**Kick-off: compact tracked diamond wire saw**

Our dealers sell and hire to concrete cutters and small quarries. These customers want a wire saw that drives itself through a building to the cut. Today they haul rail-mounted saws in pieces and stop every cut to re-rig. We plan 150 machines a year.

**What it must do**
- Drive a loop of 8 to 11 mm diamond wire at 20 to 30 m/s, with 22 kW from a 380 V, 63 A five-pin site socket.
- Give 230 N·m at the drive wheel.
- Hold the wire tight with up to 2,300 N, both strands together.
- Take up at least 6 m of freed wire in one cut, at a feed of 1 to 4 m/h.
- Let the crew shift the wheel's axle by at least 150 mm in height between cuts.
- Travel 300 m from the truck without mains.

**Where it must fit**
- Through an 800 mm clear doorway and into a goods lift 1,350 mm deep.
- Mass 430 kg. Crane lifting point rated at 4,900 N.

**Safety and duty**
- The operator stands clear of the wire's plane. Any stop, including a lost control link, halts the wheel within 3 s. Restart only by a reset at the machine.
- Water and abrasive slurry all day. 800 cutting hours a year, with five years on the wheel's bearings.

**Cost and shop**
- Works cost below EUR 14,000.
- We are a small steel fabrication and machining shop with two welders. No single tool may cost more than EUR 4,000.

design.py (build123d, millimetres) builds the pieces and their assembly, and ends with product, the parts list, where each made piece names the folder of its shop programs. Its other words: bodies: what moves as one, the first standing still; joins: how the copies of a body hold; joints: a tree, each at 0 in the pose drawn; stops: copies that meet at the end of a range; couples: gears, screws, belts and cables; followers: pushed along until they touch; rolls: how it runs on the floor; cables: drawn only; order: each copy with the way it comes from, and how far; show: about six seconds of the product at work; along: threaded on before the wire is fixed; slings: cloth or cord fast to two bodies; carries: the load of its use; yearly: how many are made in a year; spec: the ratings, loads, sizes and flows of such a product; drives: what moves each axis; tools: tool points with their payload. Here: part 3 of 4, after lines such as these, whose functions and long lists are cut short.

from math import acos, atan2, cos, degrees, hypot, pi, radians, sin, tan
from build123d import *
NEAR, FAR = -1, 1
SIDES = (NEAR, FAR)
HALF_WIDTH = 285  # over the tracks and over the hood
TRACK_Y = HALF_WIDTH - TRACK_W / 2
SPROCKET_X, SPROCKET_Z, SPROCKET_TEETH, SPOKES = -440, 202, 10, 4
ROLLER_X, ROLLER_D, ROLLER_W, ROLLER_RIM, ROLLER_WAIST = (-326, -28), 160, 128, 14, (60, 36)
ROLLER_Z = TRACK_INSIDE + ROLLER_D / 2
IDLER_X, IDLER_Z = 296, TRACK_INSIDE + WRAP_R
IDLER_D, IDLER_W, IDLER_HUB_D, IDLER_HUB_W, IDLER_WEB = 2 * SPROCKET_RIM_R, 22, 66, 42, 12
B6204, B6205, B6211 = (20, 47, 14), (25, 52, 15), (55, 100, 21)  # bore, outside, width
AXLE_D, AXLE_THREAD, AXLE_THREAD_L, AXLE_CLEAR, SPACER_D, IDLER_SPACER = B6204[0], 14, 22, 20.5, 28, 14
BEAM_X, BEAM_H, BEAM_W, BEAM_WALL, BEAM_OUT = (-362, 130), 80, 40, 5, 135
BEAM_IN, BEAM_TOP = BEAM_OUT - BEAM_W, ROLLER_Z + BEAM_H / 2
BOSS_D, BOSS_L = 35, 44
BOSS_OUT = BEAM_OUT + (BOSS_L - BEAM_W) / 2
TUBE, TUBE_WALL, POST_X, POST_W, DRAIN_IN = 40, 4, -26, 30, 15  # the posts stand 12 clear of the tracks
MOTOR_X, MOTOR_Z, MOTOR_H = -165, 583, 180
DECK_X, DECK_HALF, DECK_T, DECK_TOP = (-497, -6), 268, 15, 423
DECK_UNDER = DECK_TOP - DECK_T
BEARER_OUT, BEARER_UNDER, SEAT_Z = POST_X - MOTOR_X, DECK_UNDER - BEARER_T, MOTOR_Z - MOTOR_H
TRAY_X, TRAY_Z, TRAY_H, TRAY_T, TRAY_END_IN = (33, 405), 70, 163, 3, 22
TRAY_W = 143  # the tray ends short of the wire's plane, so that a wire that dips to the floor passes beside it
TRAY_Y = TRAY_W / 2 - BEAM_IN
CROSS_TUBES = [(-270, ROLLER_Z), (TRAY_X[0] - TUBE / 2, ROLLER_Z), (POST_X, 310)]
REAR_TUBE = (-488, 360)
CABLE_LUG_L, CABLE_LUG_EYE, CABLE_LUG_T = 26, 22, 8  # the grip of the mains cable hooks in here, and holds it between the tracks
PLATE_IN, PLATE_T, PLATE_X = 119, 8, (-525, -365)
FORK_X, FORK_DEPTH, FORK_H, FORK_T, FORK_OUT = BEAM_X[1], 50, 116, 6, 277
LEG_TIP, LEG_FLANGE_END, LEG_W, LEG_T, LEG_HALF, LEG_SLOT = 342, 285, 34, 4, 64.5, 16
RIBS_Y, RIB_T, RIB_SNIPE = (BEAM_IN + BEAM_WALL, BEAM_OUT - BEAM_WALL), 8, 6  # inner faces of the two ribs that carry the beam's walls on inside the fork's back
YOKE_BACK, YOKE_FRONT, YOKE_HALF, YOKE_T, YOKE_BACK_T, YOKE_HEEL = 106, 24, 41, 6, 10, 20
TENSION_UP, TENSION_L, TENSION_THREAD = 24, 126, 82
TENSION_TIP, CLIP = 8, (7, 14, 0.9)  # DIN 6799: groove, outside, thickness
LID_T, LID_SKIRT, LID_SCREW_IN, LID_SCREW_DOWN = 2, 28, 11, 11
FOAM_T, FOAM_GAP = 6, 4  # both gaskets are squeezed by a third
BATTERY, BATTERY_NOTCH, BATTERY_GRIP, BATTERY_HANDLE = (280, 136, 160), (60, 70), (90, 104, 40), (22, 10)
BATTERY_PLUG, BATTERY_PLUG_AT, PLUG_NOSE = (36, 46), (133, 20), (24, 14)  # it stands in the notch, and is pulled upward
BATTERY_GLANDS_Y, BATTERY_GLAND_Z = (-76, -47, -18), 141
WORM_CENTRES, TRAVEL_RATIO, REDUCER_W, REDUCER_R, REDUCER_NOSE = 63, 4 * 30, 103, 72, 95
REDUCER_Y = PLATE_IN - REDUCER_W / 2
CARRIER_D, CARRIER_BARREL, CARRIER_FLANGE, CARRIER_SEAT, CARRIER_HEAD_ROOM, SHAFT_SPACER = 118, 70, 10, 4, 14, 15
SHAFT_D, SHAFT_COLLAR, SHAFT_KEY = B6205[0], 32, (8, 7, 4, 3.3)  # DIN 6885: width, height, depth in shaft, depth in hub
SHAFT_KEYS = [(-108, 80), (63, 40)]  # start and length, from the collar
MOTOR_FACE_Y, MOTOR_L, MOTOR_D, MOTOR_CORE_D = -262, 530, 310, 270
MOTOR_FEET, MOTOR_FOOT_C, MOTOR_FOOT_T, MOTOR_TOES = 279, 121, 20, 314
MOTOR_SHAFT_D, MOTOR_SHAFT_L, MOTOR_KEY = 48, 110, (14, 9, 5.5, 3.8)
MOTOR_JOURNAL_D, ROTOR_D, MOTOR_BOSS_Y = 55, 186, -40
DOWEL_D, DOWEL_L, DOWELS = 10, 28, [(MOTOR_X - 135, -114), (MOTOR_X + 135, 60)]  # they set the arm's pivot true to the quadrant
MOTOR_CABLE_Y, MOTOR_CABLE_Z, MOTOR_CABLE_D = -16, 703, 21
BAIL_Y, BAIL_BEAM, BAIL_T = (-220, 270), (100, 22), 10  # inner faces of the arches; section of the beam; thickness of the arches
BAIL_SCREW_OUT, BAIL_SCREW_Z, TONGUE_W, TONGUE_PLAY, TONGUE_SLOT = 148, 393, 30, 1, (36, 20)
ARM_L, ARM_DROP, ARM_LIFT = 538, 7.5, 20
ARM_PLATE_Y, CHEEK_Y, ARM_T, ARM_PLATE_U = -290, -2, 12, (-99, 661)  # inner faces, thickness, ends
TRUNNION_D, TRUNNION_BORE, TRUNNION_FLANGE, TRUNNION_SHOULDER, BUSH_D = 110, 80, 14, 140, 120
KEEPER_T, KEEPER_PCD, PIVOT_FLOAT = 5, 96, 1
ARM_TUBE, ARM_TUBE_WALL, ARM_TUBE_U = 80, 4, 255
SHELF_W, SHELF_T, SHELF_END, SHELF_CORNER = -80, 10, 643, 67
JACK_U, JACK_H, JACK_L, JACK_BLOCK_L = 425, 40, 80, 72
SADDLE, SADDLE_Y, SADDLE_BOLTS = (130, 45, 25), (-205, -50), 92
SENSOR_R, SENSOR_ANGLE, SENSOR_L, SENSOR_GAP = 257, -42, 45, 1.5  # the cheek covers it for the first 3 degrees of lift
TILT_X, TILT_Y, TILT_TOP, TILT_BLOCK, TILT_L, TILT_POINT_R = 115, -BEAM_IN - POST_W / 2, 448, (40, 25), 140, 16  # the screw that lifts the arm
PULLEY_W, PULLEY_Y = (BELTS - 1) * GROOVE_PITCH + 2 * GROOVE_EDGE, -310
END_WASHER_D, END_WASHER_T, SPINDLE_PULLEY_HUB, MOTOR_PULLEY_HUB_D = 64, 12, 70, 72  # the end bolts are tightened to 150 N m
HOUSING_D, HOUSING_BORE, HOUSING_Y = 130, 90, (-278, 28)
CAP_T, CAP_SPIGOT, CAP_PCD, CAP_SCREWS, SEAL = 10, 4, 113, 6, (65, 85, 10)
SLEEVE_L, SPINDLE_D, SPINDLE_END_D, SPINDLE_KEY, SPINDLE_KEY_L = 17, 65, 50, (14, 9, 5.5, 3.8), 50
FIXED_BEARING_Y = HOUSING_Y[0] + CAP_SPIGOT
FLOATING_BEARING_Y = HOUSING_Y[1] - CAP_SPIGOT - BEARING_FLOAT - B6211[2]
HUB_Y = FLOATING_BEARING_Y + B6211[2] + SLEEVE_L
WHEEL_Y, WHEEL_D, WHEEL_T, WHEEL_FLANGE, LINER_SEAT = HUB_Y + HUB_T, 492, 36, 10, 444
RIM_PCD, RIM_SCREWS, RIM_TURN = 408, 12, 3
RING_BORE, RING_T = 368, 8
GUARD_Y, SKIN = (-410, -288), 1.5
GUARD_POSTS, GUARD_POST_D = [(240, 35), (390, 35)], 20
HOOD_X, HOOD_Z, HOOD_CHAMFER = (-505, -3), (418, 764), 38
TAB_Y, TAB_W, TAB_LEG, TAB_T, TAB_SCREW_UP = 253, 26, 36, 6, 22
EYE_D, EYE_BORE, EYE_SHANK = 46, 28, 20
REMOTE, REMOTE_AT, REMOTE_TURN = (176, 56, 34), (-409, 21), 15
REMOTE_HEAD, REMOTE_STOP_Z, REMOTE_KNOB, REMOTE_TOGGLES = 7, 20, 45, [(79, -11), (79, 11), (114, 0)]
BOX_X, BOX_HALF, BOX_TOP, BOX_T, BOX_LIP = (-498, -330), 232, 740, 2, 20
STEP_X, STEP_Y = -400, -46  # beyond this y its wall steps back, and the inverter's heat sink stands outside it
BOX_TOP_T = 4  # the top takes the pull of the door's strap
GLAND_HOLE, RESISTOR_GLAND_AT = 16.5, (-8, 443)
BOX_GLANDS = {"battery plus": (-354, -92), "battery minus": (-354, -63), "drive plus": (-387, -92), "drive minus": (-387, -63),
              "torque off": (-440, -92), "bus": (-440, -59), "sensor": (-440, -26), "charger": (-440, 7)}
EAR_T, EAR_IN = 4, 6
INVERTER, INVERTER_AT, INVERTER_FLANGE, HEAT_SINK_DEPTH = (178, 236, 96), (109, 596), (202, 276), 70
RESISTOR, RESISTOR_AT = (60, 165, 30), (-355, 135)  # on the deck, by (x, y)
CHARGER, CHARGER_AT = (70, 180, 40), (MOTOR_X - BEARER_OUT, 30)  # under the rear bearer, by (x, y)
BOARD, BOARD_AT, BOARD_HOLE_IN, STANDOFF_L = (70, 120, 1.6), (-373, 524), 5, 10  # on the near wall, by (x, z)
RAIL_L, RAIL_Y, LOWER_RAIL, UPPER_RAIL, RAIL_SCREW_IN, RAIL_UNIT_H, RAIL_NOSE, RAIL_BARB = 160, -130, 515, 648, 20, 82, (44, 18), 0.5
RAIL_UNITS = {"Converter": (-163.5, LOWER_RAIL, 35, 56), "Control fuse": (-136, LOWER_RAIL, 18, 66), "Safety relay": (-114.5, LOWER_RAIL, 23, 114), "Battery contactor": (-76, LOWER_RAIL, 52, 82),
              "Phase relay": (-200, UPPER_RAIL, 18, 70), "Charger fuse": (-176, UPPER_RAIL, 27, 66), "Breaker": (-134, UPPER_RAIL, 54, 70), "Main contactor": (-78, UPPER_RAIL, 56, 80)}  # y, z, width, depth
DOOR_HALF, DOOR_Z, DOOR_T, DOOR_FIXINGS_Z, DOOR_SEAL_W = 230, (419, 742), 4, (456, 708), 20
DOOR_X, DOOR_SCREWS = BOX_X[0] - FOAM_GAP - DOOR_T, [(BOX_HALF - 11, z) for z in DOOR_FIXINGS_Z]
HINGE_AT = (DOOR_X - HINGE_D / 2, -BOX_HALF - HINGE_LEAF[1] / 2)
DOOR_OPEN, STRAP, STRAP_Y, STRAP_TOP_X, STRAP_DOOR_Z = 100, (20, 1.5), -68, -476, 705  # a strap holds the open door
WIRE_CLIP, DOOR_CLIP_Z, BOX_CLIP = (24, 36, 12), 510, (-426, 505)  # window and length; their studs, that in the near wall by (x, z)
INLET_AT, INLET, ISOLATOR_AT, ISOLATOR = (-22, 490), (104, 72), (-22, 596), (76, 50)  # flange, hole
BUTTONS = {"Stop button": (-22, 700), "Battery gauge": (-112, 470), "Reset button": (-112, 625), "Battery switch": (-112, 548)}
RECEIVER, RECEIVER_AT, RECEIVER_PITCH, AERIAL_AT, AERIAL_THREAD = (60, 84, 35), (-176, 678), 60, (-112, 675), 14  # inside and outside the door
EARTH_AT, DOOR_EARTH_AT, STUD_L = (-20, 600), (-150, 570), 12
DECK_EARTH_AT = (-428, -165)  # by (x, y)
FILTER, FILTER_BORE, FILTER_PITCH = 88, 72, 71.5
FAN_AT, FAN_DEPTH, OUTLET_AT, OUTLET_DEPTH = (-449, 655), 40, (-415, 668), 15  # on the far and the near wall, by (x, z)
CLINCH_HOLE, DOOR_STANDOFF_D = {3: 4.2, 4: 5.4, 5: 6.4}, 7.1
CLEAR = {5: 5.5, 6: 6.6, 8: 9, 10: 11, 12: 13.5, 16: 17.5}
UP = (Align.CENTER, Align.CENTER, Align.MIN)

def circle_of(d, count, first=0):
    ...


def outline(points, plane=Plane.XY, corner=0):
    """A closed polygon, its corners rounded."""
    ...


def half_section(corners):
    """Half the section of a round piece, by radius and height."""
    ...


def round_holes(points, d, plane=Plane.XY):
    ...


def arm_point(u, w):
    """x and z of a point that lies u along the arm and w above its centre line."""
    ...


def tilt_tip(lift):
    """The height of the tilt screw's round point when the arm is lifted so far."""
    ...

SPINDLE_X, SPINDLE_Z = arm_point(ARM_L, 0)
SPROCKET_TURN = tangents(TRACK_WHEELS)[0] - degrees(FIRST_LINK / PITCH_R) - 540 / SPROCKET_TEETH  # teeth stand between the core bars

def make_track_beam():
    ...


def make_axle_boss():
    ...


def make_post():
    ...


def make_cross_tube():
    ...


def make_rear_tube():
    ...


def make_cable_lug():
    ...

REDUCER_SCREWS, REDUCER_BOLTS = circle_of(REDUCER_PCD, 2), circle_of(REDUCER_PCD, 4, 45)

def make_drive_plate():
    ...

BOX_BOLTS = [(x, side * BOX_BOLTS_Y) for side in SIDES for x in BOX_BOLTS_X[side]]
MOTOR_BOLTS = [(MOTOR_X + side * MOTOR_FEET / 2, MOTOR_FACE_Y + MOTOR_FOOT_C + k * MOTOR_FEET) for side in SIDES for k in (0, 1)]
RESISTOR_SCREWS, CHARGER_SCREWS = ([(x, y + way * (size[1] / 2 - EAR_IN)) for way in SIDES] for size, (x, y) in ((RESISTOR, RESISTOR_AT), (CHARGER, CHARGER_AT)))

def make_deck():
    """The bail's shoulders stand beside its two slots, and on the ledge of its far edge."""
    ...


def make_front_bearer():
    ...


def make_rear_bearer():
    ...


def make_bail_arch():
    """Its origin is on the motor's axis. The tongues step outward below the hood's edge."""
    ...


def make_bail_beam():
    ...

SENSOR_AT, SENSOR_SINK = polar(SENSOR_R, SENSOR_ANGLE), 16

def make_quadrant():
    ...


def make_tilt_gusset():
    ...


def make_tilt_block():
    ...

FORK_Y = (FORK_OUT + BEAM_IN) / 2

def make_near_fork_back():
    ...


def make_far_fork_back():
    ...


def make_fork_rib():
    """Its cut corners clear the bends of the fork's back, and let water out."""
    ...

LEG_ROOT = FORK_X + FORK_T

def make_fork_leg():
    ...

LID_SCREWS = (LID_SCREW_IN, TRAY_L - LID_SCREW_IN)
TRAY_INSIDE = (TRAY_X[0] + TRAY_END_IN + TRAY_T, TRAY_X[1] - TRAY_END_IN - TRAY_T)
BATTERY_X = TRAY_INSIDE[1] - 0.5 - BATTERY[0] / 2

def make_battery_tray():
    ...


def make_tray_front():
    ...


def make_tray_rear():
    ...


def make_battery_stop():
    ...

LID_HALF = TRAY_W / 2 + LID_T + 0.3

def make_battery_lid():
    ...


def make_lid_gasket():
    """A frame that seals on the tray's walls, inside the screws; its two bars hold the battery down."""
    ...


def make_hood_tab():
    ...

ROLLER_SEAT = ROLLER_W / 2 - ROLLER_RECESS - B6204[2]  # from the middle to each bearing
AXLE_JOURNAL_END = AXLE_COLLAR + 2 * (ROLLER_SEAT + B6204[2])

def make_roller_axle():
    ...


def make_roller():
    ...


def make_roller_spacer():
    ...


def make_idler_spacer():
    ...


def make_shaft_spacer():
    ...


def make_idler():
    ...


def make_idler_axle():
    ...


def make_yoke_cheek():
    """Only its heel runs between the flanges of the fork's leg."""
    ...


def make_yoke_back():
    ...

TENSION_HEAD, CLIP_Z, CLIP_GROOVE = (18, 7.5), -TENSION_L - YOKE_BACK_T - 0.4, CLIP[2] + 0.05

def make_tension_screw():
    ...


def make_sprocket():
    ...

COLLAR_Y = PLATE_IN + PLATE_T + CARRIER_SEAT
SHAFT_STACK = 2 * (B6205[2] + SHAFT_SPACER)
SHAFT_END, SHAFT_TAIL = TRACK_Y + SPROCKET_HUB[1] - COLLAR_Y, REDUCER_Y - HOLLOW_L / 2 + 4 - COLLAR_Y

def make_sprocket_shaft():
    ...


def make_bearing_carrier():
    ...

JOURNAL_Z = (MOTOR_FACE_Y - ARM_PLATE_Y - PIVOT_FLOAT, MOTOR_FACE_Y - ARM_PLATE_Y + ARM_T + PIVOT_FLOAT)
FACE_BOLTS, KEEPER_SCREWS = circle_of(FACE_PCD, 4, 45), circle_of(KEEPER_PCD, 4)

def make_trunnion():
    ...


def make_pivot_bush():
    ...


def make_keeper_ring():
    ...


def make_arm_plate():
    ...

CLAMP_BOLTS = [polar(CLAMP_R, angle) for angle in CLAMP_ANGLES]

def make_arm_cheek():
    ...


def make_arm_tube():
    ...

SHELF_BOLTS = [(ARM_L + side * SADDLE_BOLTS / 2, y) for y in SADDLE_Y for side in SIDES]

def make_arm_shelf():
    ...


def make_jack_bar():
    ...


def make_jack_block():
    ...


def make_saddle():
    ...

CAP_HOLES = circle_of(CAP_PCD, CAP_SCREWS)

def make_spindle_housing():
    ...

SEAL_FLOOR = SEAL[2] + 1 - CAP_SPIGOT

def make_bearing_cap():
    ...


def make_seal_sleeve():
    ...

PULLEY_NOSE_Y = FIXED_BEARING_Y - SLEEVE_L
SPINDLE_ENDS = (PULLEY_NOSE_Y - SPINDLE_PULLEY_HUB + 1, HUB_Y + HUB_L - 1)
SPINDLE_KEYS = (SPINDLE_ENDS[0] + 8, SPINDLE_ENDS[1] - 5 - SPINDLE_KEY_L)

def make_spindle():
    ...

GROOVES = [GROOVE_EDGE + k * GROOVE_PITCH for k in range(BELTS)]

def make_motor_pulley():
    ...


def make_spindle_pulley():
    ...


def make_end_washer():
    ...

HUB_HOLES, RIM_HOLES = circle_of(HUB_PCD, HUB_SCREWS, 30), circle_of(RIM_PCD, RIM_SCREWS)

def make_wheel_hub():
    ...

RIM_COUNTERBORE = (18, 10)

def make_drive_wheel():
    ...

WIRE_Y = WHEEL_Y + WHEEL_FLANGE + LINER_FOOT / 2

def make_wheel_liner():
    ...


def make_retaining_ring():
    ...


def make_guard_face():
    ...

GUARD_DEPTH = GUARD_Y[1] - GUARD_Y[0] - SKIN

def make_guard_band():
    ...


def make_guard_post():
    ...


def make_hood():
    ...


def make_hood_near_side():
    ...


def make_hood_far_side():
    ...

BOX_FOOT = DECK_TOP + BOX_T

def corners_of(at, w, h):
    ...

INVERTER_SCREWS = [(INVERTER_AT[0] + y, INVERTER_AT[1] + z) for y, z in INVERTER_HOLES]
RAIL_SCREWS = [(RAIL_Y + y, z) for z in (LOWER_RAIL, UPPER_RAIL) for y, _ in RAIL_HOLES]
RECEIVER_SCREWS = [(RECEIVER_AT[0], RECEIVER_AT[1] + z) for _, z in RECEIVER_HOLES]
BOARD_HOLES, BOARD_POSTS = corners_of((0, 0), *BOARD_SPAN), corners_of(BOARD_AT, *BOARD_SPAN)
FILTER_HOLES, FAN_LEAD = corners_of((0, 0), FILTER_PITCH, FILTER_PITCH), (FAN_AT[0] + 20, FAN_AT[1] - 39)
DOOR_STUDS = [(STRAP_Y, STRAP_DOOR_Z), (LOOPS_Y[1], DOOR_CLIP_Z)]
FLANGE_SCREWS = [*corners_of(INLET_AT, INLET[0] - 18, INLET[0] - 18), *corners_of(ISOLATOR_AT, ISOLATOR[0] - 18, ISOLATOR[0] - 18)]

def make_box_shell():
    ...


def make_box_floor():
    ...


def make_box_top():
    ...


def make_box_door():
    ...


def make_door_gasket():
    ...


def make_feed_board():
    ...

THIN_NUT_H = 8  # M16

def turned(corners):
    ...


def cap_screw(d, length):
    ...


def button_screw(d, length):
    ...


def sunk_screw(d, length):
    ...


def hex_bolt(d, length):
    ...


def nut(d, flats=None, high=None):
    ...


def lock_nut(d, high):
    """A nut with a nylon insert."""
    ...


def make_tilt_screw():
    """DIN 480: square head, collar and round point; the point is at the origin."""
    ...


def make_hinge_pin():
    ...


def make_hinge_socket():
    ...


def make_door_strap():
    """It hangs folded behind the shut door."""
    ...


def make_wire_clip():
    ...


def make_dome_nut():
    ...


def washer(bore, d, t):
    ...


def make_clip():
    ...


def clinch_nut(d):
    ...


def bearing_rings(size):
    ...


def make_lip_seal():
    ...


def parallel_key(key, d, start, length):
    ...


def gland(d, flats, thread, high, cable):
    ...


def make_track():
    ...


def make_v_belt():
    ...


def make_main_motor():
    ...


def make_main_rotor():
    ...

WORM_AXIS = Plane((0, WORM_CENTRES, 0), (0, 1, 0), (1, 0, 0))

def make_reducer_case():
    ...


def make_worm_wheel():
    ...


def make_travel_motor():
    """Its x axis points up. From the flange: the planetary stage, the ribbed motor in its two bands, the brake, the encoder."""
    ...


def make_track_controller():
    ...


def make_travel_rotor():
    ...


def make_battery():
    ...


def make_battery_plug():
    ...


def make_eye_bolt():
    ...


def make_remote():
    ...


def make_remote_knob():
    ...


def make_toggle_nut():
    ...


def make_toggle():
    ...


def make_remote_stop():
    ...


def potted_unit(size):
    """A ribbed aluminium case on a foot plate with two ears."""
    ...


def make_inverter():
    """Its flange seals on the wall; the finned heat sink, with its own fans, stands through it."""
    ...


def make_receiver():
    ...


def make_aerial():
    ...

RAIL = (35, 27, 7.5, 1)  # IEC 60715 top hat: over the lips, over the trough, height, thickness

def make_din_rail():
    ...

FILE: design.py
def rail_unit(name):
    width, depth = RAIL_UNITS[name][2:]
    lips, high, t, end, nose, shoulder = RAIL[0] / 2, RAIL[2], RAIL[3], RAIL_UNIT_H / 2, RAIL_NOSE[0] / 2, depth - RAIL_NOSE[1]
    half = [(lips, high), (lips, high - t), (lips - RAIL_BARB, high - t), (lips + 1, 3), (end, 3), (end, shoulder), (nose, shoulder), (nose, depth)]
    with BuildPart() as unit:
        extrude(outline(half + [(-y, z) for y, z in reversed(half)], Plane.YZ), width / 2, both=True)
        with Locations((0, 0, depth)):
            Box(width - 6, 10, 5, align=UP)
    return unit.part


def flanged_unit(size, section):
    with BuildPart() as unit:
        with BuildSketch():
            RectangleRounded(size[0], size[0], 6)
            Circle(size[1] / 2 - 2, mode=Mode.SUBTRACT)
        extrude(amount=EAR_T)
        revolve(half_section(section), Axis.Z)
        with Locations(*corners_of((0, 0), size[0] - 18, size[0] - 18)):
            Hole(CLEAR[5] / 2)
    return unit.part


def make_mains_inlet():
    r = INLET[1] / 2 - 0.5
    with BuildPart() as inlet:
        add(flanged_unit(INLET, [(0, -40), (r, -40), (r, 0), (r + 6, 0), (r + 6, 70, 1), (r - 1, 70), (r - 1, 6), (0, 6)]))
        extrude(round_holes(circle_of(36.5, 5, -90), 8, Plane.XY.offset(6)), 56)
    return inlet.part


def make_isolator():
    r = ISOLATOR[1] / 2 - 0.5
    with BuildPart() as isolator:
        add(flanged_unit(ISOLATOR, [(0, -40), (r, -40), (r, 0), (r + 3, 0), (r + 3, 14, 2), (0, 14)]))
        with BuildSketch(Plane.XY.offset(14)):
            SlotOverall(52, 12, rotation=90)
        extrude(amount=18)
    return isolator.part


def make_outlet_filter(deep=OUTLET_DEPTH):
    with BuildPart() as case:
        with BuildSketch():
            RectangleRounded(FILTER, FILTER, 6)
            Circle(FILTER_BORE / 2, mode=Mode.SUBTRACT)
        extrude(amount=deep)
        with Locations((0, 0, deep - 3)), GridLocations(0, 7, 1, 10):
            Box(FILTER - 8, 4, 3, align=UP)
        with Locations(*FILTER_HOLES):
            Hole(4.4 / 2)
    return case.part


def make_box_fan():
    with BuildPart() as fan:
        add(make_outlet_filter(FAN_DEPTH))
        Cylinder(16, 25, align=UP)
        Box(FILTER - 8, 5, 3, align=UP)
        with Locations((0, 0, 14)), PolarLocations(24, 5):
            Box(20, 22, 2, rotation=(35, 0, 0))
    return fan.part


def panel_button(head, high):
    """A device for a 22 mm panel hole."""
    return turned([(0, -36), (10, -36), (10, -12), (11, -12), (11, 0), (14.5, 0), (14.5, 5), (9, 5), (9, high - 8), (head / 2, high - 8), (head / 2, high, 2), (0, high)])

# ---------------------------------------------------------------- places
def across(x, y, z, side=NEAR, turn=0):
    """A place whose z axis points to one side of the machine; turn is anticlockwise as seen from the near side."""
    return Pos(x, y, z) * Rot(-90 * side, 0, 0) * Rot(0, 0, -side * turn)


def outward(side, x, out, z, turn=0):
    return across(x, side * out, z, side, turn)


def lengthwise(x, y, z, way=1):
    """A place whose z axis points forward or back, its y axis up."""
    return Plane((x, y, z), (0, way, 0), (way, 0, 0)).location


def on_arm(u, w, y, side=NEAR):
    x, z = arm_point(u, w)
    return across(x, y, z, side, -ARM_DROP)


def on_spindle(y, side=FAR):
    return across(SPINDLE_X, y, SPINDLE_Z, side, RIM_TURN)


def on_motor(y):
    return across(MOTOR_X, y, MOTOR_Z)


def on_wall(at, out=0):
    return lengthwise(BOX_X[1] - BOX_T - out, *at, -1)


def on_step(at, out=0):
    return on_wall(at, BOX_X[1] - STEP_X + out)


def on_side(at, out=0):
    """A place inside the box's near wall, its y axis up."""
    return Plane((at[0], BOX_T - BOX_HALF + out, at[1]), (-1, 0, 0), (0, 1, 0)).location


def on_door(at, out=0):
    return lengthwise(DOOR_X - out, *at, -1)


ARM = Pos(MOTOR_X, 0, MOTOR_Z) * Rot(0, ARM_DROP, 0)  # x along the arm, z square to it
OVER = Rot(180, 0, 0)
ROLLERS = [(side, x) for side in SIDES for x in ROLLER_X]
ROLLER_BEARINGS = [outward(side, x, TRACK_Y + at, ROLLER_Z) for side, x in ROLLERS for at in (-ROLLER_SEAT - B6204[2], ROLLER_SEAT)]
IDLER_BEARINGS = [outward(side, IDLER_X, TRACK_Y + at, IDLER_Z) for side in SIDES for at in (-IDLER_HUB_W / 2, IDLER_SPACER / 2)]
SHAFT_BEARINGS = [outward(side, SPROCKET_X, COLLAR_Y + at, SPROCKET_Z) for side in SIDES for at in (0, SHAFT_STACK / 2)]
SPINDLE_BEARINGS = [on_spindle(FIXED_BEARING_Y), on_spindle(FLOATING_BEARING_Y)]
AXLE_ENDS = [place for side, x in ROLLERS for place in (across(x, side * (BOSS_OUT - BOSS_L), ROLLER_Z, -side), outward(side, x, BOSS_OUT + AXLE_JOURNAL_END, ROLLER_Z))]
IDLER_ENDS = [across(IDLER_X, side * TRACK_Y + way * YOKE_HALF, IDLER_Z, way) for side in SIDES for way in SIDES]
SHAFTS = [outward(side, SPROCKET_X, COLLAR_Y, SPROCKET_Z, SPROCKET_TURN) for side in SIDES]
TRAVEL_MOTORS = [across(SPROCKET_X, side * REDUCER_Y, SPROCKET_Z) * WORM_AXIS.offset(REDUCER_NOSE).location for side in SIDES]
CAPS = [on_arm(ARM_L, 0, y, side) for y, side in zip(HOUSING_Y, SIDES)]
SHAFT_TIPS = [on_motor(MOTOR_FACE_Y - MOTOR_SHAFT_L - 1), on_spindle(SPINDLE_ENDS[0] - 1, NEAR), on_spindle(SPINDLE_ENDS[1] + 1)]
WHEEL = on_spindle(WHEEL_Y)
SADDLE_SEATS = [ARM * Pos(u, y, SHELF_W - SHELF_T) * OVER for u, y in SHELF_BOLTS]
TABS = [(x, side * TAB_Y, way) for x, way in ((HOOD_X[0] + SKIN, 1), (HOOD_X[1] - SKIN, -1)) for side in SIDES]
REMOTE_PLACE = Pos(*REMOTE_AT, HOOD_Z[1]) * Rot(0, 0, REMOTE_TURN)
BATTERY_PLUG_Z = TRAY_Z + TRAY_T + BATTERY[2] - BATTERY_NOTCH[1]
SMALL_GLANDS = [*[(Pos(x, y, DECK_TOP) * OVER, BOX_T) for x, y in BOX_GLANDS.values()], (lengthwise(STEP_X, *RESISTOR_GLAND_AT), BOX_T),
                *[(lengthwise(TRAY_INSIDE[0] - TRAY_T, y, BATTERY_GLAND_Z, -1), TRAY_T) for y in BATTERY_GLANDS_Y]]  # with the wall that each clamps
MOTOR_GLAND = lengthwise(STEP_X, MOTOR_CABLE_Y, MOTOR_CABLE_Z)
EARTHS = [on_step(EARTH_AT), on_door(DOOR_EARTH_AT, -DOOR_T) * OVER, Pos(*DECK_EARTH_AT, BOX_FOOT)]
LID_FIXINGS = [across(TRAY_X[0] + x, TRAY_Y, TRAY_Z + TRAY_H - LID_SCREW_DOWN, side) for side in SIDES for x in LID_SCREWS]
STUDS = [(Pos(STRAP_TOP_X, STRAP_Y, BOX_TOP - BOX_T) * OVER, BOX_TOP_T), (on_side(BOX_CLIP), BOX_T),
         *[(lengthwise(DOOR_X + DOOR_T, *at), DOOR_T) for at in DOOR_STUDS]]  # for the strap and the wire clips, with the wall that each is pressed into
FAN_PLACE, OUTLET_PLACE = outward(FAR, FAN_AT[0], BOX_HALF, FAN_AT[1]), outward(NEAR, OUTLET_AT[0], BOX_HALF, OUTLET_AT[1])
DECK_SCREW_SEATS = [*[Pos(x, y, DECK_TOP + EAR_T) for x, y in RESISTOR_SCREWS], *[Pos(x, y, BEARER_UNDER - EAR_T) * OVER for x, y in CHARGER_SCREWS]]
SENSOR = across(MOTOR_X + SENSOR_AT[0], CHEEK_Y + ARM_T, MOTOR_Z + SENSOR_AT[1], FAR)
JACK_W = SHELF_W + JACK_H / 2
JACKS = [(SADDLE_Y[0], JACK_U, -1), (SADDLE_Y[1], SHELF_END, 1)]  # the face that each nut locks on, and the side of the saddle that it is on
TENSION_X, TENSION_Z = IDLER_X - YOKE_BACK - TENSION_L, IDLER_Z + TENSION_UP

if __name__ == "__main__":
    beam, boss, post, cross_tube, drive_plate, leg, tab = make_track_beam(), make_axle_boss(), make_post(), make_cross_tube(), make_drive_plate(), make_fork_leg(), make_hood_tab()
    roller, roller_axle, roller_spacer, track = make_roller(), make_roller_axle(), make_roller_spacer(), make_track()
    idler, idler_axle, idler_spacer, tension_screw = make_idler(), make_idler_axle(), make_idler_spacer(), make_tension_screw()
    yoke_cheek, yoke_back, clip, idler_nut, hinge_pin, hinge_socket = make_yoke_cheek(), make_yoke_back(), make_clip(), nut(AXLE_D), make_hinge_pin(), make_hinge_socket()
    sprocket, shaft, shaft_spacer, carrier = make_sprocket(), make_sprocket_shaft(), make_shaft_spacer(), make_bearing_carrier()
    reducer, worm_wheel, travel_motor, travel_rotor = make_reducer_case(), make_worm_wheel(), make_travel_motor(), make_travel_rotor()
    saddle, cap, sleeve, seal, belt, end_washer = make_saddle(), make_bearing_cap(), make_seal_sleeve(), make_lip_seal(), make_v_belt(), make_end_washer()
    band, guard_post, dome_nut, toggle_nut, toggle = make_guard_band(), make_guard_post(), make_dome_nut(), make_toggle_nut(), make_toggle()
    (inner_6204, outer_6204), (inner_6205, outer_6205), (inner_6211, outer_6211) = map(bearing_rings, (B6204, B6205, B6211))
    washer_12, washer_14, washer_16, thick_washer = washer(13, 25.4, 3), washer(15, 28, 2.5), washer(17, 30, 3), washer(17, 40, 6)
    lock_washer, toothed_washer, earth_lug, stud = washer(17, 25.4, 3.4), washer(5.3, 10, 0.6), washer(5.3, 12, 1), turned([(0, 0), (2.5, 0), (2.5, STUD_L, 0.6), (0, STUD_L)])
    nut_5, nut_14, nut_16, weld_nut, thin_nut, thin_nut_16, panel_nut = nut(5, 8, 4.7), lock_nut(14, 17), lock_nut(16, 19.6), nut(12, high=12), nut(12, high=6), nut(16, high=THIN_NUT_H), nut(22, 27, 6)
    jack_screw, motor_bolt, saddle_bolt, end_bolt, clamp_bolt = (hex_bolt(*size) for size in ((12, JACK_L), (12, 35), (12, 30), (16, 40), (16, 50)))
    carrier_screw, reducer_screw, guard_screw, rim_screw, hub_screw, box_bolt = (cap_screw(*size) for size in ((8, 30), (8, 20), (8, 25), (10, 45), (12, 50), (8, 12)))
    washer_8, dowel, din_rail = washer(8.4, 16, 1.6), turned([(0, 0), (DOWEL_D / 2, 0, 1), (DOWEL_D / 2, DOWEL_L, 1), (0, DOWEL_L)]), make_din_rail()
    hood_screw, screw_5, screw_3 = button_screw(6, 10), button_screw(5, 10), button_screw(3, 6)
    tray, wire_clip, lock_nut_5 = make_battery_tray(), make_wire_clip(), lock_nut(5, 6.2)
    lid_screw, rail_screw, door_standoff = button_screw(5, 8), button_screw(5, 6), washer(5, DOOR_STANDOFF_D, BOX_T + FOAM_GAP)
    face_screw, keeper_screw, bearing_cap_screw = sunk_screw(12, 35), sunk_screw(5, 12), sunk_screw(6, 20)
    reducer_key, sprocket_key = (parallel_key(SHAFT_KEY, SHAFT_D, *seat) for seat in SHAFT_KEYS)
    spindle_key = parallel_key(SPINDLE_KEY, SPINDLE_END_D, 0, SPINDLE_KEY_L)
    fan_screw, filter_screw, clinch_4, clinch_5 = button_screw(4, FAN_DEPTH + 5), button_screw(4, OUTLET_DEPTH + 5), clinch_nut(4), clinch_nut(5)
    standoff, small_gland, controller = washer(3, CLINCH_HOLE[3], STANDOFF_L), gland(16, 19, 8, 25, 10), make_track_controller()
    bail_arch, bail_screw, fork_rib = make_bail_arch(), cap_screw(10, 25), make_fork_rib()

    assembly = Compound(children=[
        *[across(BEAM_X[0], side * (BEAM_OUT - BEAM_W / 2), ROLLER_Z) * beam for side in SIDES],  # Track beam
        *[outward(side, x, BOSS_OUT - BOSS_L, ROLLER_Z) * boss for side, x in ROLLERS],  # Axle boss
        *[across(x, BEAM_IN, z) * cross_tube for x, z in CROSS_TUBES],  # Cross tube
        across(REAR_TUBE[0], PLATE_IN, REAR_TUBE[1]) * make_rear_tube(),  # Rear tube-1
        across(REAR_TUBE[0] - TUBE / 2, CABLE_LUG_T / 2, REAR_TUBE[1]) * make_cable_lug(),  # Cable lug-1
        *[Pos(POST_X, side * (BEAM_IN + POST_W / 2), BEAM_TOP) * Rot(0, 0, 90 + 90 * -side) * post for side in SIDES],  # Post
        *[across(SPROCKET_X, y, SPROCKET_Z) * drive_plate for y in (-PLATE_IN, PLATE_IN + PLATE_T)],  # Drive plate
        Pos(0, 0, DECK_UNDER) * make_deck(),  # Deck-1
        Pos(MOTOR_X - BEARER_OUT, 0, BEARER_UNDER) * make_rear_bearer(),  # Rear bearer-1
        Pos(MOTOR_X + BEARER_OUT, 0, BEARER_UNDER) * make_front_bearer(),  # Front bearer-1
        on_motor(CHEEK_Y + 2 * ARM_T) * make_quadrant(),  # Quadrant-1
        SENSOR * Pos(0, 0, SENSOR_GAP) * turned([(0, 0), (6, 0, 0.5), (6, SENSOR_L), (0, SENSOR_L)]),  # Arm sensor-1
        SENSOR * Pos(0, 0, ARM_T) * thin_nut,  # Sensor nut-1
        across(TILT_X, TILT_Y + ARM_T / 2, TILT_TOP) * make_tilt_gusset(),  # Tilt gusset-1
        Pos(TILT_X, TILT_Y, TILT_TOP) * make_tilt_block(),  # Tilt block-1
        Pos(TILT_X, TILT_Y, tilt_tip(0)) * make_tilt_screw(),  # Tilt screw-1
        Pos(TILT_X, TILT_Y, TILT_TOP - TILT_BLOCK[1]) * OVER * thin_nut_16,  # Tilt nut-1
        across(FORK_X, -FORK_Y, IDLER_Z) * make_near_fork_back(),  # Near fork back-1
        across(FORK_X, FORK_Y, IDLER_Z) * make_far_fork_back(),  # Far fork back-1
        *[Plane((LEG_ROOT, side * TRACK_Y + way * LEG_HALF, IDLER_Z), (0, -way, 0), (1, 0, 0)).location * leg for side in SIDES for way in SIDES],  # Fork leg
        *[across(FORK_X, side * (y + RIB_T / 2) + RIB_T / 2, IDLER_Z) * fork_rib for side in SIDES for y in RIBS_Y],  # Fork rib
        *[lengthwise(LEG_ROOT, side * TRACK_Y, TENSION_Z) * weld_nut for side in SIDES],  # Weld nut
        *[lengthwise(x, TRAY_Y, TRAY_Z, way) * tray for x, way in zip(TRAY_X, (1, -1))],  # Battery tray
        lengthwise(TRAY_INSIDE[0] - TRAY_T, TRAY_Y, TRAY_Z + TRAY_T) * make_tray_rear(),  # Tray rear-1
        lengthwise(TRAY_INSIDE[1], TRAY_Y, TRAY_Z + TRAY_T) * make_tray_front(),  # Tray front-1
        lengthwise(BATTERY_X - BATTERY[0] / 2 - 0.5 - TRAY_T, TRAY_Y, TRAY_Z + TRAY_T) * make_battery_stop(),  # Battery stop-1
        *[across(x, y, DECK_TOP) * Rot(0, 90 - 90 * way, 0) * tab for x, y, way in TABS],  # Hood tab
        Pos(BATTERY_X, TRAY_Y, TRAY_Z + TRAY_T) * make_battery(),  # Battery-1
        Pos(*BATTERY_PLUG_AT, BATTERY_PLUG_Z) * make_battery_plug(),  # Battery plug-1
        Pos(sum(TRAY_X) / 2, TRAY_Y, TRAY_Z + TRAY_H + FOAM_GAP - FOAM_T) * make_lid_gasket(),  # Lid gasket-1
        lengthwise(TRAY_X[0], TRAY_Y, TRAY_Z + TRAY_H + FOAM_GAP + LID_T) * make_battery_lid(),  # Battery lid-1
        *[place * Pos(0, 0, TRAY_W / 2 - TRAY_T) * OVER * clinch_5 for place in LID_FIXINGS],  # Lid nut
        *[place * Pos(0, 0, LID_HALF) * lid_screw for place in LID_FIXINGS],  # Lid screw

        *[across(SPROCKET_X, side * REDUCER_Y, SPROCKET_Z) * reducer for side in SIDES],  # Reducer case
        *[outward(side, SPROCKET_X, REDUCER_Y, SPROCKET_Z, SPROCKET_TURN) * worm_wheel for side in SIDES],  # Worm wheel
        *[place * travel_motor for place in TRAVEL_MOTORS],  # Travel motor
        *[place * travel_rotor for place in TRAVEL_MOTORS],  # Travel rotor
        *[place * controller for place in TRAVEL_MOTORS],  # Track controller
        *[outward(side, SPROCKET_X + x, PLATE_IN + PLATE_T, SPROCKET_Z + z) * reducer_screw for side in SIDES for x, z in REDUCER_SCREWS],  # Reducer screw
        *[outward(side, SPROCKET_X, PLATE_IN + PLATE_T, SPROCKET_Z) * carrier for side in SIDES],  # Bearing carrier
        *[outward(side, SPROCKET_X + x, PLATE_IN + PLATE_T + CARRIER_FLANGE, SPROCKET_Z + z) * carrier_screw for side in SIDES for x, z in REDUCER_BOLTS],  # Carrier screw
        *[place * inner_6205 for place in SHAFT_BEARINGS],  # Shaft bearing inner
        *[place * outer_6205 for place in SHAFT_BEARINGS],  # Shaft bearing outer
        *[place * shaft for place in SHAFTS],  # Sprocket shaft
        *[place * reducer_key for place in SHAFTS],  # Reducer key
        *[place * sprocket_key for place in SHAFTS],  # Sprocket key
        *[place * Pos(0, 0, B6205[2] + at) * shaft_spacer for place in SHAFTS for at in (0, SHAFT_STACK / 2)],  # Shaft spacer
        *[outward(side, SPROCKET_X, TRACK_Y, SPROCKET_Z, SPROCKET_TURN) * sprocket for side in SIDES],  # Sprocket
        *[place * Pos(0, 0, SHAFT_END) * thick_washer for place in SHAFTS],  # Sprocket washer
        *[place * Pos(0, 0, SHAFT_END + 6) * nut_16 for place in SHAFTS],  # Sprocket nut

        *[outward(side, x, BOSS_OUT, ROLLER_Z) * roller_axle for side, x in ROLLERS],  # Roller axle
        *[outward(side, x, TRACK_Y, ROLLER_Z) * roller for side, x in ROLLERS],  # Roller
        *[outward(side, x, TRACK_Y - ROLLER_SEAT, ROLLER_Z) * roller_spacer for side, x in ROLLERS],  # Roller spacer
        *[place * inner_6204 for place in ROLLER_BEARINGS],  # Roller bearing inner
        *[place * outer_6204 for place in ROLLER_BEARINGS],  # Roller bearing outer
        *[place * washer_14 for place in AXLE_ENDS],  # Axle washer
        *[place * Pos(0, 0, 2.5) * nut_14 for place in AXLE_ENDS],  # Axle nut
        *[lengthwise(IDLER_X - YOKE_BACK, side * TRACK_Y, IDLER_Z) * yoke_back for side in SIDES],  # Yoke back
        *[place * Pos(0, 0, -YOKE_T) * yoke_cheek for place in IDLER_ENDS],  # Yoke cheek
        *[outward(side, IDLER_X, TRACK_Y, IDLER_Z) * idler for side in SIDES],  # Idler
        *[outward(side, IDLER_X, TRACK_Y, IDLER_Z) * idler_axle for side in SIDES],  # Idler axle
        *[outward(side, IDLER_X, TRACK_Y - IDLER_SPACER / 2 + k * (IDLER_SPACER + B6204[2]), IDLER_Z) * idler_spacer for side in SIDES for k in (-1, 0, 1)],  # Idler spacer
        *[place * inner_6204 for place in IDLER_BEARINGS],  # Idler bearing inner
        *[place * outer_6204 for place in IDLER_BEARINGS],  # Idler bearing outer
        *[place * idler_nut for place in IDLER_ENDS],  # Idler nut
        *[lengthwise(TENSION_X, side * TRACK_Y, TENSION_Z, -1) * tension_screw for side in SIDES],  # Tension screw
        *[lengthwise(TENSION_X - CLIP_Z, side * TRACK_Y, TENSION_Z) * clip for side in SIDES],  # Tension clip
        *[across(0, side * TRACK_Y, 0) * track for side in SIDES],  # Track

        on_motor(MOTOR_FACE_Y) * make_main_motor(),  # Main motor-1
        on_motor(MOTOR_FACE_Y) * make_main_rotor(),  # Main rotor-1
        *[Pos(x, y, SEAT_Z - DOWEL_L / 2) * dowel for x, y in DOWELS],  # Motor dowel
        *[Pos(x, y, SEAT_Z + MOTOR_FOOT_T) * washer_12 for x, y in MOTOR_BOLTS],  # Motor washer
        *[Pos(x, y, SEAT_Z + MOTOR_FOOT_T + 3) * motor_bolt for x, y in MOTOR_BOLTS],  # Motor bolt
        Pos(MOTOR_X, 0, HOOD_Z[1] - SKIN) * make_bail_beam(),  # Bail beam-1
        *[on_motor(y) * bail_arch for y in (BAIL_Y[0], BAIL_Y[1] + BAIL_T)],  # Bail arch
        *[across(MOTOR_X + way * BAIL_SCREW_OUT, y + side * BAIL_T, BAIL_SCREW_Z, side) * bail_screw for y, side in zip(BAIL_Y, SIDES) for way in SIDES],  # Bail screw
        on_motor(MOTOR_FACE_Y) * make_trunnion(),  # Trunnion-1
        *[on_motor(MOTOR_FACE_Y - TRUNNION_FLANGE) * Pos(x, y) * face_screw for x, y in FACE_BOLTS],  # Trunnion screw
        on_motor(MOTOR_FACE_Y - JOURNAL_Z[1]) * make_keeper_ring(),  # Keeper ring-1
        *[on_motor(MOTOR_FACE_Y - JOURNAL_Z[1] - KEEPER_T) * Pos(x, y) * keeper_screw for x, y in KEEPER_SCREWS],  # Keeper screw
        on_arm(0, 0, ARM_PLATE_Y) * make_arm_plate(),  # Arm plate-1
        on_arm(0, 0, ARM_PLATE_Y) * make_pivot_bush(),  # Pivot bush-1
        on_arm(0, 0, CHEEK_Y + ARM_T) * make_arm_cheek(),  # Arm cheek-1
        on_arm(ARM_TUBE_U, SHELF_W + ARM_TUBE / 2, CHEEK_Y) * Rot(0, 0, -90) * make_arm_tube(),  # Arm tube-1
        ARM * Pos(0, 0, SHELF_W - SHELF_T) * make_arm_shelf(),  # Arm shelf-1
        ARM * lengthwise(JACK_U, ARM_PLATE_Y, SHELF_W) * make_jack_bar(),  # Jack bar-1
        ARM * lengthwise(SHELF_END - ARM_T, CHEEK_Y - JACK_BLOCK_L, SHELF_W) * make_jack_block(),  # Jack block-1
        *[ARM * lengthwise(ARM_L + way * (SADDLE[0] / 2 + JACK_L), y, JACK_W, way) * jack_screw for y, _, way in JACKS],  # Jack screw
        *[ARM * lengthwise(u, y, JACK_W, way) * thin_nut for y, u, way in JACKS],  # Jack nut
        *[on_arm(u, w, CHEEK_Y + 2 * ARM_T, FAR) * washer_16 for u, w in CLAMP_BOLTS],  # Clamp washer
        *[on_arm(u, w, CHEEK_Y + 2 * ARM_T + 3, FAR) * clamp_bolt for u, w in CLAMP_BOLTS],  # Clamp bolt
        *[on_arm(u, w, CHEEK_Y) * nut_16 for u, w in CLAMP_BOLTS],  # Clamp nut

        on_arm(ARM_L, 0, HOUSING_Y[0], FAR) * make_spindle_housing(),  # Spindle housing-1
        *[on_arm(ARM_L, 0, y) * saddle for y in SADDLE_Y],  # Saddle
        *[place * washer_12 for place in SADDLE_SEATS],  # Saddle washer
        *[place * Pos(0, 0, 3) * saddle_bolt for place in SADDLE_SEATS],  # Saddle bolt
        on_spindle(0) * make_spindle(),  # Spindle-1
        *[place * inner_6211 for place in SPINDLE_BEARINGS],  # Spindle bearing inner
        *[place * outer_6211 for place in SPINDLE_BEARINGS],  # Spindle bearing outer
        *[on_spindle(y) * sleeve for y in (PULLEY_NOSE_Y, HUB_Y - SLEEVE_L)],  # Seal sleeve
        *[place * cap for place in CAPS],  # Bearing cap
        *[place * Pos(0, 0, SEAL_FLOOR - SEAL[2]) * seal for place in CAPS],  # Lip seal
        *[place * Pos(x, y, CAP_T) * bearing_cap_screw for place in CAPS for x, y in CAP_HOLES],  # Cap screw
        *[on_spindle(y) * spindle_key for y in SPINDLE_KEYS],  # Spindle key
        on_motor(MOTOR_FACE_Y) * parallel_key(MOTOR_KEY, MOTOR_SHAFT_D, 10, 90),  # Motor key-1
        on_motor(MOTOR_FACE_Y) * make_motor_pulley(),  # Motor pulley-1
        on_spindle(PULLEY_NOSE_Y, NEAR) * make_spindle_pulley(),  # Spindle pulley-1
        *[on_arm(0, 0, PULLEY_Y - z) * belt for z in GROOVES],  # V-belt
        *[place * end_washer for place in SHAFT_TIPS],  # End washer
        *[place * Pos(0, 0, END_WASHER_T) * lock_washer for place in SHAFT_TIPS],  # Lock washer
        *[place * Pos(0, 0, END_WASHER_T + 3.4) * end_bolt for place in SHAFT_TIPS],  # End bolt
        on_spindle(HUB_Y) * make_wheel_hub(),  # Wheel hub-1
        WHEEL * make_drive_wheel(),  # Drive wheel-1
        on_spindle(WIRE_Y) * make_wheel_liner(),  # Wheel liner-1
        WHEEL * Pos(0, 0, WHEEL_T + RING_T) * OVER * make_retaining_ring(),  # Retaining ring-1
        *[WHEEL * Pos(x, y, RIM_COUNTERBORE[1]) * OVER * rim_screw for x, y in RIM_HOLES],  # Rim screw
        *[WHEEL * Pos(x, y, WHEEL_T + RING_T) * dome_nut for x, y in RIM_HOLES],  # Rim nut
        *[WHEEL * Pos(x, y, WHEEL_T) * hub_screw for x, y in HUB_HOLES],  # Hub screw

        on_arm(0, 0, GUARD_Y[0] + SKIN) * make_guard_face(),  # Guard face-1
        *[on_arm(0, 0, GUARD_Y[1] - GUARD_DEPTH / 2, side) * band for side in SIDES],  # Guard band
        *[on_arm(u, w, ARM_PLATE_Y - ARM_T, FAR) * guard_post for u, w in GUARD_POSTS],  # Guard post
        *[on_arm(u, w, ARM_PLATE_Y, FAR) * washer_8 for u, w in GUARD_POSTS],  # Guard washer
        *[on_arm(u, w, ARM_PLATE_Y + 1.6, FAR) * guard_screw for u, w in GUARD_POSTS],  # Guard screw
        on_motor(0) * make_hood(),  # Hood-1
        on_motor(SKIN - HALF_WIDTH) * make_hood_near_side(),  # Hood near side-1
        on_motor(HALF_WIDTH) * make_hood_far_side(),  # Hood far side-1
        *[lengthwise(x - way * SKIN, y, DECK_TOP + TAB_SCREW_UP, -way) * hood_screw for x, y, way in TABS],  # Hood screw
        Pos(MOTOR_X, 0, HOOD_Z[1]) * make_eye_bolt(),  # Lifting eye-1
        REMOTE_PLACE * make_remote(),  # Remote-1

        REMOTE_PLACE * Pos(REMOTE_KNOB, 0, REMOTE[2]) * make_remote_knob(),  # Remote knob-1
        *[REMOTE_PLACE * Pos(x, y, REMOTE[2]) * toggle_nut for x, y in REMOTE_TOGGLES],  # Remote toggle base
        *[REMOTE_PLACE * Pos(x, y, REMOTE[2] + 11) * toggle for x, y in REMOTE_TOGGLES],  # Remote toggle
        REMOTE_PLACE * lengthwise(REMOTE[0], 0, REMOTE_STOP_Z) * make_remote_stop(),  # Remote stop-1

        Pos(0, 0, BOX_FOOT) * make_box_shell(),  # Box shell-1
        Pos(0, 0, DECK_TOP) * make_box_floor(),  # Box floor-1
        Pos(0, 0, BOX_TOP - BOX_T) * make_box_top(),  # Box top-1
        lengthwise(DOOR_X, 0, 0) * make_box_door(),  # Box door-1
        lengthwise(DOOR_X + DOOR_T, 0, 0) * make_door_gasket(),  # Door gasket-1
        *[Pos(*HINGE_AT, z) * hinge_pin for z in DOOR_FIXINGS_Z],  # Hinge pin
        *[Pos(*HINGE_AT, z) * hinge_socket for z in DOOR_FIXINGS_Z],  # Hinge socket
        across(0, STRAP_Y, 0) * make_door_strap(),  # Door strap-1
        *[place * wire_clip for place, _ in STUDS[1::2]],  # Wire clip
        *[place * Pos(0, 0, -t) * stud for place, t in STUDS],  # Stud
        *[place * Pos(0, 0, STRAP[1]) * lock_nut_5 for place, _ in STUDS],  # Stud nut
        *[Pos(x, y, BOX_FOOT) * box_bolt for x, y in BOX_BOLTS],  # Box bolt
        *[place * Pos(0, 0, -BOX_T) * OVER * clinch_5 for place in (*map(on_step, INVERTER_SCREWS), *map(on_wall, RAIL_SCREWS))],  # Wall nut
        *[on_door(at, -DOOR_T - FOAM_GAP - BOX_T) * door_standoff for at in DOOR_SCREWS],  # Door standoff
        *[on_door(at, -DOOR_T) * OVER * clinch_5 for at in FLANGE_SCREWS],  # Door nut
        *[on_step(at, EAR_T) * screw_5 for at in INVERTER_SCREWS],  # Unit screw
        *[place * screw_5 for place in DECK_SCREW_SEATS],  # Deck screw
        *[on_door(at) * screw_5 for at in RECEIVER_SCREWS],  # Receiver screw
        *[on_wall(at, RAIL[3]) * rail_screw for at in RAIL_SCREWS],  # Rail screw
        *[place * Pos(0, 0, -t) * stud for place, t in zip(EARTHS, (BOX_T, DOOR_T))],  # Earth stud
        *[place * earth_lug for place in EARTHS],  # Earth lug
        *[place * Pos(0, 0, 1) * toothed_washer for place in EARTHS],  # Earth washer
        *[place * Pos(0, 0, 1.6) * nut_5 for place in EARTHS[:2]],  # Earth nut
        EARTHS[2] * Pos(0, 0, 1.6) * screw_5,  # Earth screw-1
        FAN_PLACE * make_box_fan(),  # Box fan-1
        OUTLET_PLACE * make_outlet_filter(),  # Outlet filter-1
        *[place * Pos(x, y, -BOX_T) * OVER * clinch_4 for place in (FAN_PLACE, OUTLET_PLACE) for x, y in FILTER_HOLES],  # Fan nut
        *[FAN_PLACE * Pos(x, y, FAN_DEPTH) * fan_screw for x, y in FILTER_HOLES],  # Fan screw
        *[OUTLET_PLACE * Pos(x, y, OUTLET_DEPTH) * filter_screw for x, y in FILTER_HOLES],  # Filter screw
        *[on_door(at) * screw_5 for at in DOOR_SCREWS],  # Door screw
        *[on_door(at, EAR_T) * screw_5 for at in FLANGE_SCREWS],  # Flange screw
        *[on_side(at, -BOX_T) * standoff for at in BOARD_POSTS],  # Standoff
        on_side(BOARD_AT, STANDOFF_L - BOX_T) * make_feed_board(),  # Feed board-1
        *[on_side(at, STANDOFF_L - BOX_T + BOARD[2]) * screw_3 for at in BOARD_POSTS],  # Board screw
        on_step(INVERTER_AT) * make_inverter(),  # Inverter-1
        Pos(*RESISTOR_AT, DECK_TOP) * potted_unit(RESISTOR),  # Brake resistor-1
        Pos(*CHARGER_AT, BEARER_UNDER) * OVER * potted_unit(CHARGER),  # Charger-1
        lengthwise(DOOR_X + DOOR_T, *RECEIVER_AT) * make_receiver(),  # Receiver-1
        on_door(AERIAL_AT) * make_aerial(),  # Aerial-1
        on_door(AERIAL_AT, -DOOR_T) * OVER * thin_nut_16,  # Aerial nut-1
        *[on_wall((RAIL_Y, z)) * din_rail for z in (LOWER_RAIL, UPPER_RAIL)],  # DIN rail
        on_wall(RAIL_UNITS["Converter"][:2]) * rail_unit("Converter"),  # Converter-1
        on_wall(RAIL_UNITS["Control fuse"][:2]) * rail_unit("Control fuse"),  # Control fuse-1
        on_wall(RAIL_UNITS["Safety relay"][:2]) * rail_unit("Safety relay"),  # Safety relay-1
        on_wall(RAIL_UNITS["Battery contactor"][:2]) * rail_unit("Battery contactor"),  # Battery contactor-1
        on_wall(RAIL_UNITS["Phase relay"][:2]) * rail_unit("Phase relay"),  # Phase relay-1
        on_wall(RAIL_UNITS["Charger fuse"][:2]) * rail_unit("Charger fuse"),  # Charger fuse-1
        on_wall(RAIL_UNITS["Breaker"][:2]) * rail_unit("Breaker"),  # Breaker-1
        on_wall(RAIL_UNITS["Main contactor"][:2]) * rail_unit("Main contactor"),  # Main contactor-1
        on_door(INLET_AT) * make_mains_inlet(),  # Mains inlet-1
        on_door(ISOLATOR_AT) * make_isolator(),  # Isolator-1
        on_door(BUTTONS["Stop button"]) * panel_button(40, 30),  # Stop button-1
        on_door(BUTTONS["Battery gauge"]) * panel_button(29, 14),  # Battery gauge-1
        on_door(BUTTONS["Reset button"]) * panel_button(22, 14),  # Reset button-1
        on_door(BUTTONS["Battery switch"]) * panel_button(24, 22),  # Battery switch-1
        *[on_door(at, -DOOR_T) * OVER * panel_nut for at in BUTTONS.values()],  # Panel nut
        *[place * small_gland for place, _ in SMALL_GLANDS],  # Cable gland
        *[place * Pos(0, 0, -t) * OVER * thin_nut_16 for place, t in SMALL_GLANDS],  # Gland nut
        MOTOR_GLAND * gland(32, 36, 11, 28, MOTOR_CABLE_D),  # Motor cable gland-1
        MOTOR_GLAND * Pos(0, 0, -BOX_T) * OVER * nut(32, 39, 7),  # Motor gland nut-1
    ])


# ---------------------------------------------------------------- product
def copies(name, *numbers):
    return [f"{name}-{k}" for k in numbers]


def every(name, count):
    return copies(name, *range(1, count + 1))


def made(names, material, finish):
    return {name: {"folder": name.lower().replace(" ", "_"), "material": material, "finish": finish} for name in names}


def standard(name, pieces, finish=None):
    return {piece: {"bought": name, **({"finish": finish} if finish else {})} for piece in pieces}


def unit(name, finish, grams, material="steel", threads=None):
    return {"bought": name, "finish": finish, "material": material, "grams": grams, **({"threads": threads} if threads else {})}


def thread(d, pitch, start, end, male=False):
    return {"male": male, "d": d, "pitch": pitch, "from": list(start), "to": list(end)}


MOTOR = "induction motor 22 kW 380 V 4-pole, IEC 180L frame B34 with slim body, IP55, with roller bearing at the drive end, fan and thermistors"
GEARMOTOR = "worm reducer size 63, 30:1, with planetary stage 4:1 and IP65 servo motor 48 V 1000 W: encoder, spring brake, driver with safe torque off and isolated RS-485"
HANDSET = "radio remote handset 433 MHz with its cells"
HINGE = "weld-on lift-off hinge 10 x 60 with leaves"
BUTTON_THREAD = [thread(22, 1.5, (0, 0, 0), (0, 0, -12), True)]
MOTOR_EYE_THREAD = thread(12, 1.75, *[(0, MOTOR_D / 2 - depth, MOTOR_FACE_Y - MOTOR_BOSS_Y) for depth in (0, EYE_SHANK + 4)])

PIECES = {
    **made(["Axle boss", "Drive plate", "Deck", "Quadrant", "Tilt block", "Near fork back", "Far fork back", "Fork leg", "Battery tray",
            "Tray rear", "Tray front", "Battery stop", "Hood tab", "Cable lug", "Yoke cheek", "Keeper ring", "End washer", "Roller spacer", "Idler spacer", "Shaft spacer"], "mild steel S235", "zinc steel"),
    **made(["Arm plate", "Arm cheek", "Arm tube", "Arm shelf", "Jack bar", "Jack block", "Battery lid"], "mild steel S235", "dark grey paint"),
    **made(["Track beam", "Cross tube", "Rear tube", "Post", "Yoke back", "Spindle housing", "Saddle"], "structural steel S355", "zinc steel"),
    **made(["Bearing carrier", "Trunnion", "Bearing cap"], "steel C45", "zinc steel"),
    **made(["Roller axle", "Idler axle", "Sprocket shaft"], "alloy steel 42CrMo4", "zinc steel"),
    "Tension screw": {"folder": "tension_screw", "material": "steel C45", "finish": "zinc steel", "threads": [thread(12, 1.75, (0, 0, -TENSION_L), (0, 0, TENSION_THREAD - TENSION_L), True)]},
    **made(["Spindle"], "alloy steel 42CrMo4", "steel"),
    **made(["Wheel hub"], "steel C45", "black paint"),
    **made(["Seal sleeve"], "stainless steel 420", "stainless steel"),
    **made(["Roller"], "cast iron", "#c8281e paint"),
    **made(["Idler"], "cast iron", "black paint"),
    **made(["Sprocket"], "ductile iron", "#4a443c paint"),
    **made(["Motor pulley", "Spindle pulley"], "cast iron", "blackened steel"),
    **made(["Pivot bush"], "phosphor bronze", "bronze"),
    **made(["Drive wheel"], "aluminium 6061-T6", "aluminium"),
    **made(["Retaining ring"], "aluminium 6061-T6", "black paint"),
    **made(["Wheel liner"], "rubber NR", "black rubber"),
    **made(["Lid gasket", "Door gasket"], "foam", "black rubber"),
    **made(["Guard face", "Guard band", "Guard post", "Hood", "Hood near side", "Hood far side"], "stainless steel 304", "stainless steel"),
    **made(["Box shell", "Box floor", "Box top", "Box door"], "steel DC01", "light grey paint"),
    **made(["Feed board"], "FR4", "green plastic"),
    **made(["Rear bearer", "Front bearer", "Tilt gusset"], "structural steel S355", "zinc steel"),
    **made(["Bail beam", "Bail arch"], "structural steel S355", "black paint"),  # the thread and the tongues are masked and greased
    **made(["Fork rib"], "mild steel S235", "zinc steel"),

    # All ball bearings are sealed on both sides (2RS)
    **standard("BEARING 6204", ["Roller bearing inner", "Roller bearing outer", "Idler bearing inner", "Idler bearing outer"]),
    **standard("BEARING 6205", ["Shaft bearing inner", "Shaft bearing outer"]),
    "Spindle bearing inner": unit("ball bearing 6211-2RS 55 x 100 x 21", "steel", 220),
    "Spindle bearing outer": unit("ball bearing 6211-2RS 55 x 100 x 21", "steel", 390),
    "Lip seal": unit("shaft seal DIN 3760 65 x 85 x 10", "black rubber", 35, "rubber NBR"),
    **standard("ISO7040 M14", ["Axle nut"]),
    **standard("ISO4032 M20x1.5", ["Idler nut"]),
    **standard("ISO7089 M14", ["Axle washer"]),
    **standard("ISO7040 M16", ["Sprocket nut", "Clamp nut"]),
    **standard("ISO7089 M16", ["Clamp washer"]),
    **standard("ISO4035 M12", ["Jack nut"]),
    **standard("ISO4035 M16", ["Tilt nut"]),
    **standard("ISO4035 M16x1.5", ["Gland nut", "Aerial nut"]),
    **standard("ISO4035 M12x1", ["Sensor nut"]),
    **standard("ISO7089 M8", ["Guard washer"]),
    **standard(f"ISO2338 {DOWEL_D}x{DOWEL_L}", ["Motor dowel"]),
    **standard("DIN1587 M10", ["Rim nut"]),
    **standard(f"DIN6799 {CLIP[0]}", ["Tension clip"]),
    **standard(f"ISO4017 M12x{JACK_L}", ["Jack screw"]),
    **standard("ISO4017 M12x35", ["Motor bolt"]),
    **standard("ISO4017 M12x30", ["Saddle bolt"]),
    **standard("ISO4017 M16x40", ["End bolt"]),
    **standard("ISO4017 M16x50", ["Clamp bolt"]),
    **standard("ISO4762 M8x30", ["Carrier screw"]),
    **standard("ISO4762 M8x20", ["Reducer screw"]),
    **standard("ISO4762 M8x25", ["Guard screw"]),
    **standard("ISO4762 M10x25", ["Bail screw"]),
    **standard("ISO4762 M10x45", ["Rim screw"], "blackened steel"),
    **standard("ISO4762 M12x50", ["Hub screw"], "blackened steel"),
    # The box bolts and all button screws have a nylon locking patch (DIN 267-28), which their names leave out
    **standard("ISO4762 M8x12", ["Box bolt"]),
    **standard("ISO7380 M6x10", ["Hood screw"], "stainless steel"),
    **standard("ISO7380 M5x10", ["Unit screw", "Deck screw", "Receiver screw", "Door screw", "Flange screw", "Earth screw"]),
    **standard("ISO7380 M5x8", ["Lid screw"]),
    **standard("ISO7380 M5x6", ["Rail screw"]),
    **standard(f"ISO7380 M4x{FAN_DEPTH + 5}", ["Fan screw"]),
    **standard(f"ISO7380 M4x{OUTLET_DEPTH + 5}", ["Filter screw"]),
    **standard("CLINCH M4", ["Fan nut"]),
    **standard(f"STUD M5x{STUD_L}", ["Earth stud", "Stud"]),
    **standard("ISO7040 M5", ["Stud nut"]),
    **standard("ISO4032 M5", ["Earth nut"]),
    **standard("ISO7380 M3x6", ["Board screw"]),
    **standard("ISO10642 M12x35", ["Trunnion screw"]),
    **standard("ISO10642 M5x12", ["Keeper screw"]),
    **standard("ISO10642 M6x20", ["Cap screw"]),
    **standard("CLINCH M5", ["Wall nut", "Lid nut", "Door nut"]),
    **standard(f"STANDOFF M5x{BOX_T + FOAM_GAP}", ["Door standoff"]),
    **standard(f"STANDOFF M3x{STANDOFF_L}", ["Standoff"]),
    **standard("GLAND M16", ["Cable gland"], "black plastic"),
    "Motor cable gland": unit("cable gland M32 x 1.5", "black plastic", 40, "PA6", [thread(32, 1.5, (0, 0, 0), (0, 0, -11), True)]),
    "Motor gland nut": unit("gland lock nut M32 x 1.5", "black plastic", 6, "PA6", [thread(32, 1.5, (0, 0, 0), (0, 0, 7))]),
    "Panel nut": unit("panel nut M22 x 1.5", "black plastic", 3, "PA6", [thread(22, 1.5, (0, 0, 0), (0, 0, 6))]),
    "Weld nut": unit("all-metal lock nut ISO 7042 M12, class 8, plain", "zinc steel", 17, "mild steel S235", [thread(12, 1.75, (0, 0, 0), (0, 0, 12))]),
    "Tilt screw": unit(f"thrust screw DIN 480 M16 x {TILT_L}, class 10.9, with round point", "zinc steel", 240, "steel", [thread(16, 2, (0, 0, -7), (0, 0, -TILT_L), True)]),
    "Door strap": unit("check strap of polyester webbing 20 x 1.5, with eyelets", "black plastic", 15, "fabric"),
    "Wire clip": unit("cable clamp 24 x 36, plastic-coated", "black plastic", 15),
    "Hinge pin": unit(HINGE, "light grey paint", 35, "mild steel S235"),
    "Hinge socket": unit(HINGE, "light grey paint", 25, "mild steel S235"),
    **{name: unit("wedge lock washer M12, 13 x 25.4 x 3", "stainless steel", 9) for name in ("Motor washer", "Saddle washer")},
    "Lock washer": unit("wedge lock washer M16, 17 x 25.4 x 3.4", "zinc steel", 7),
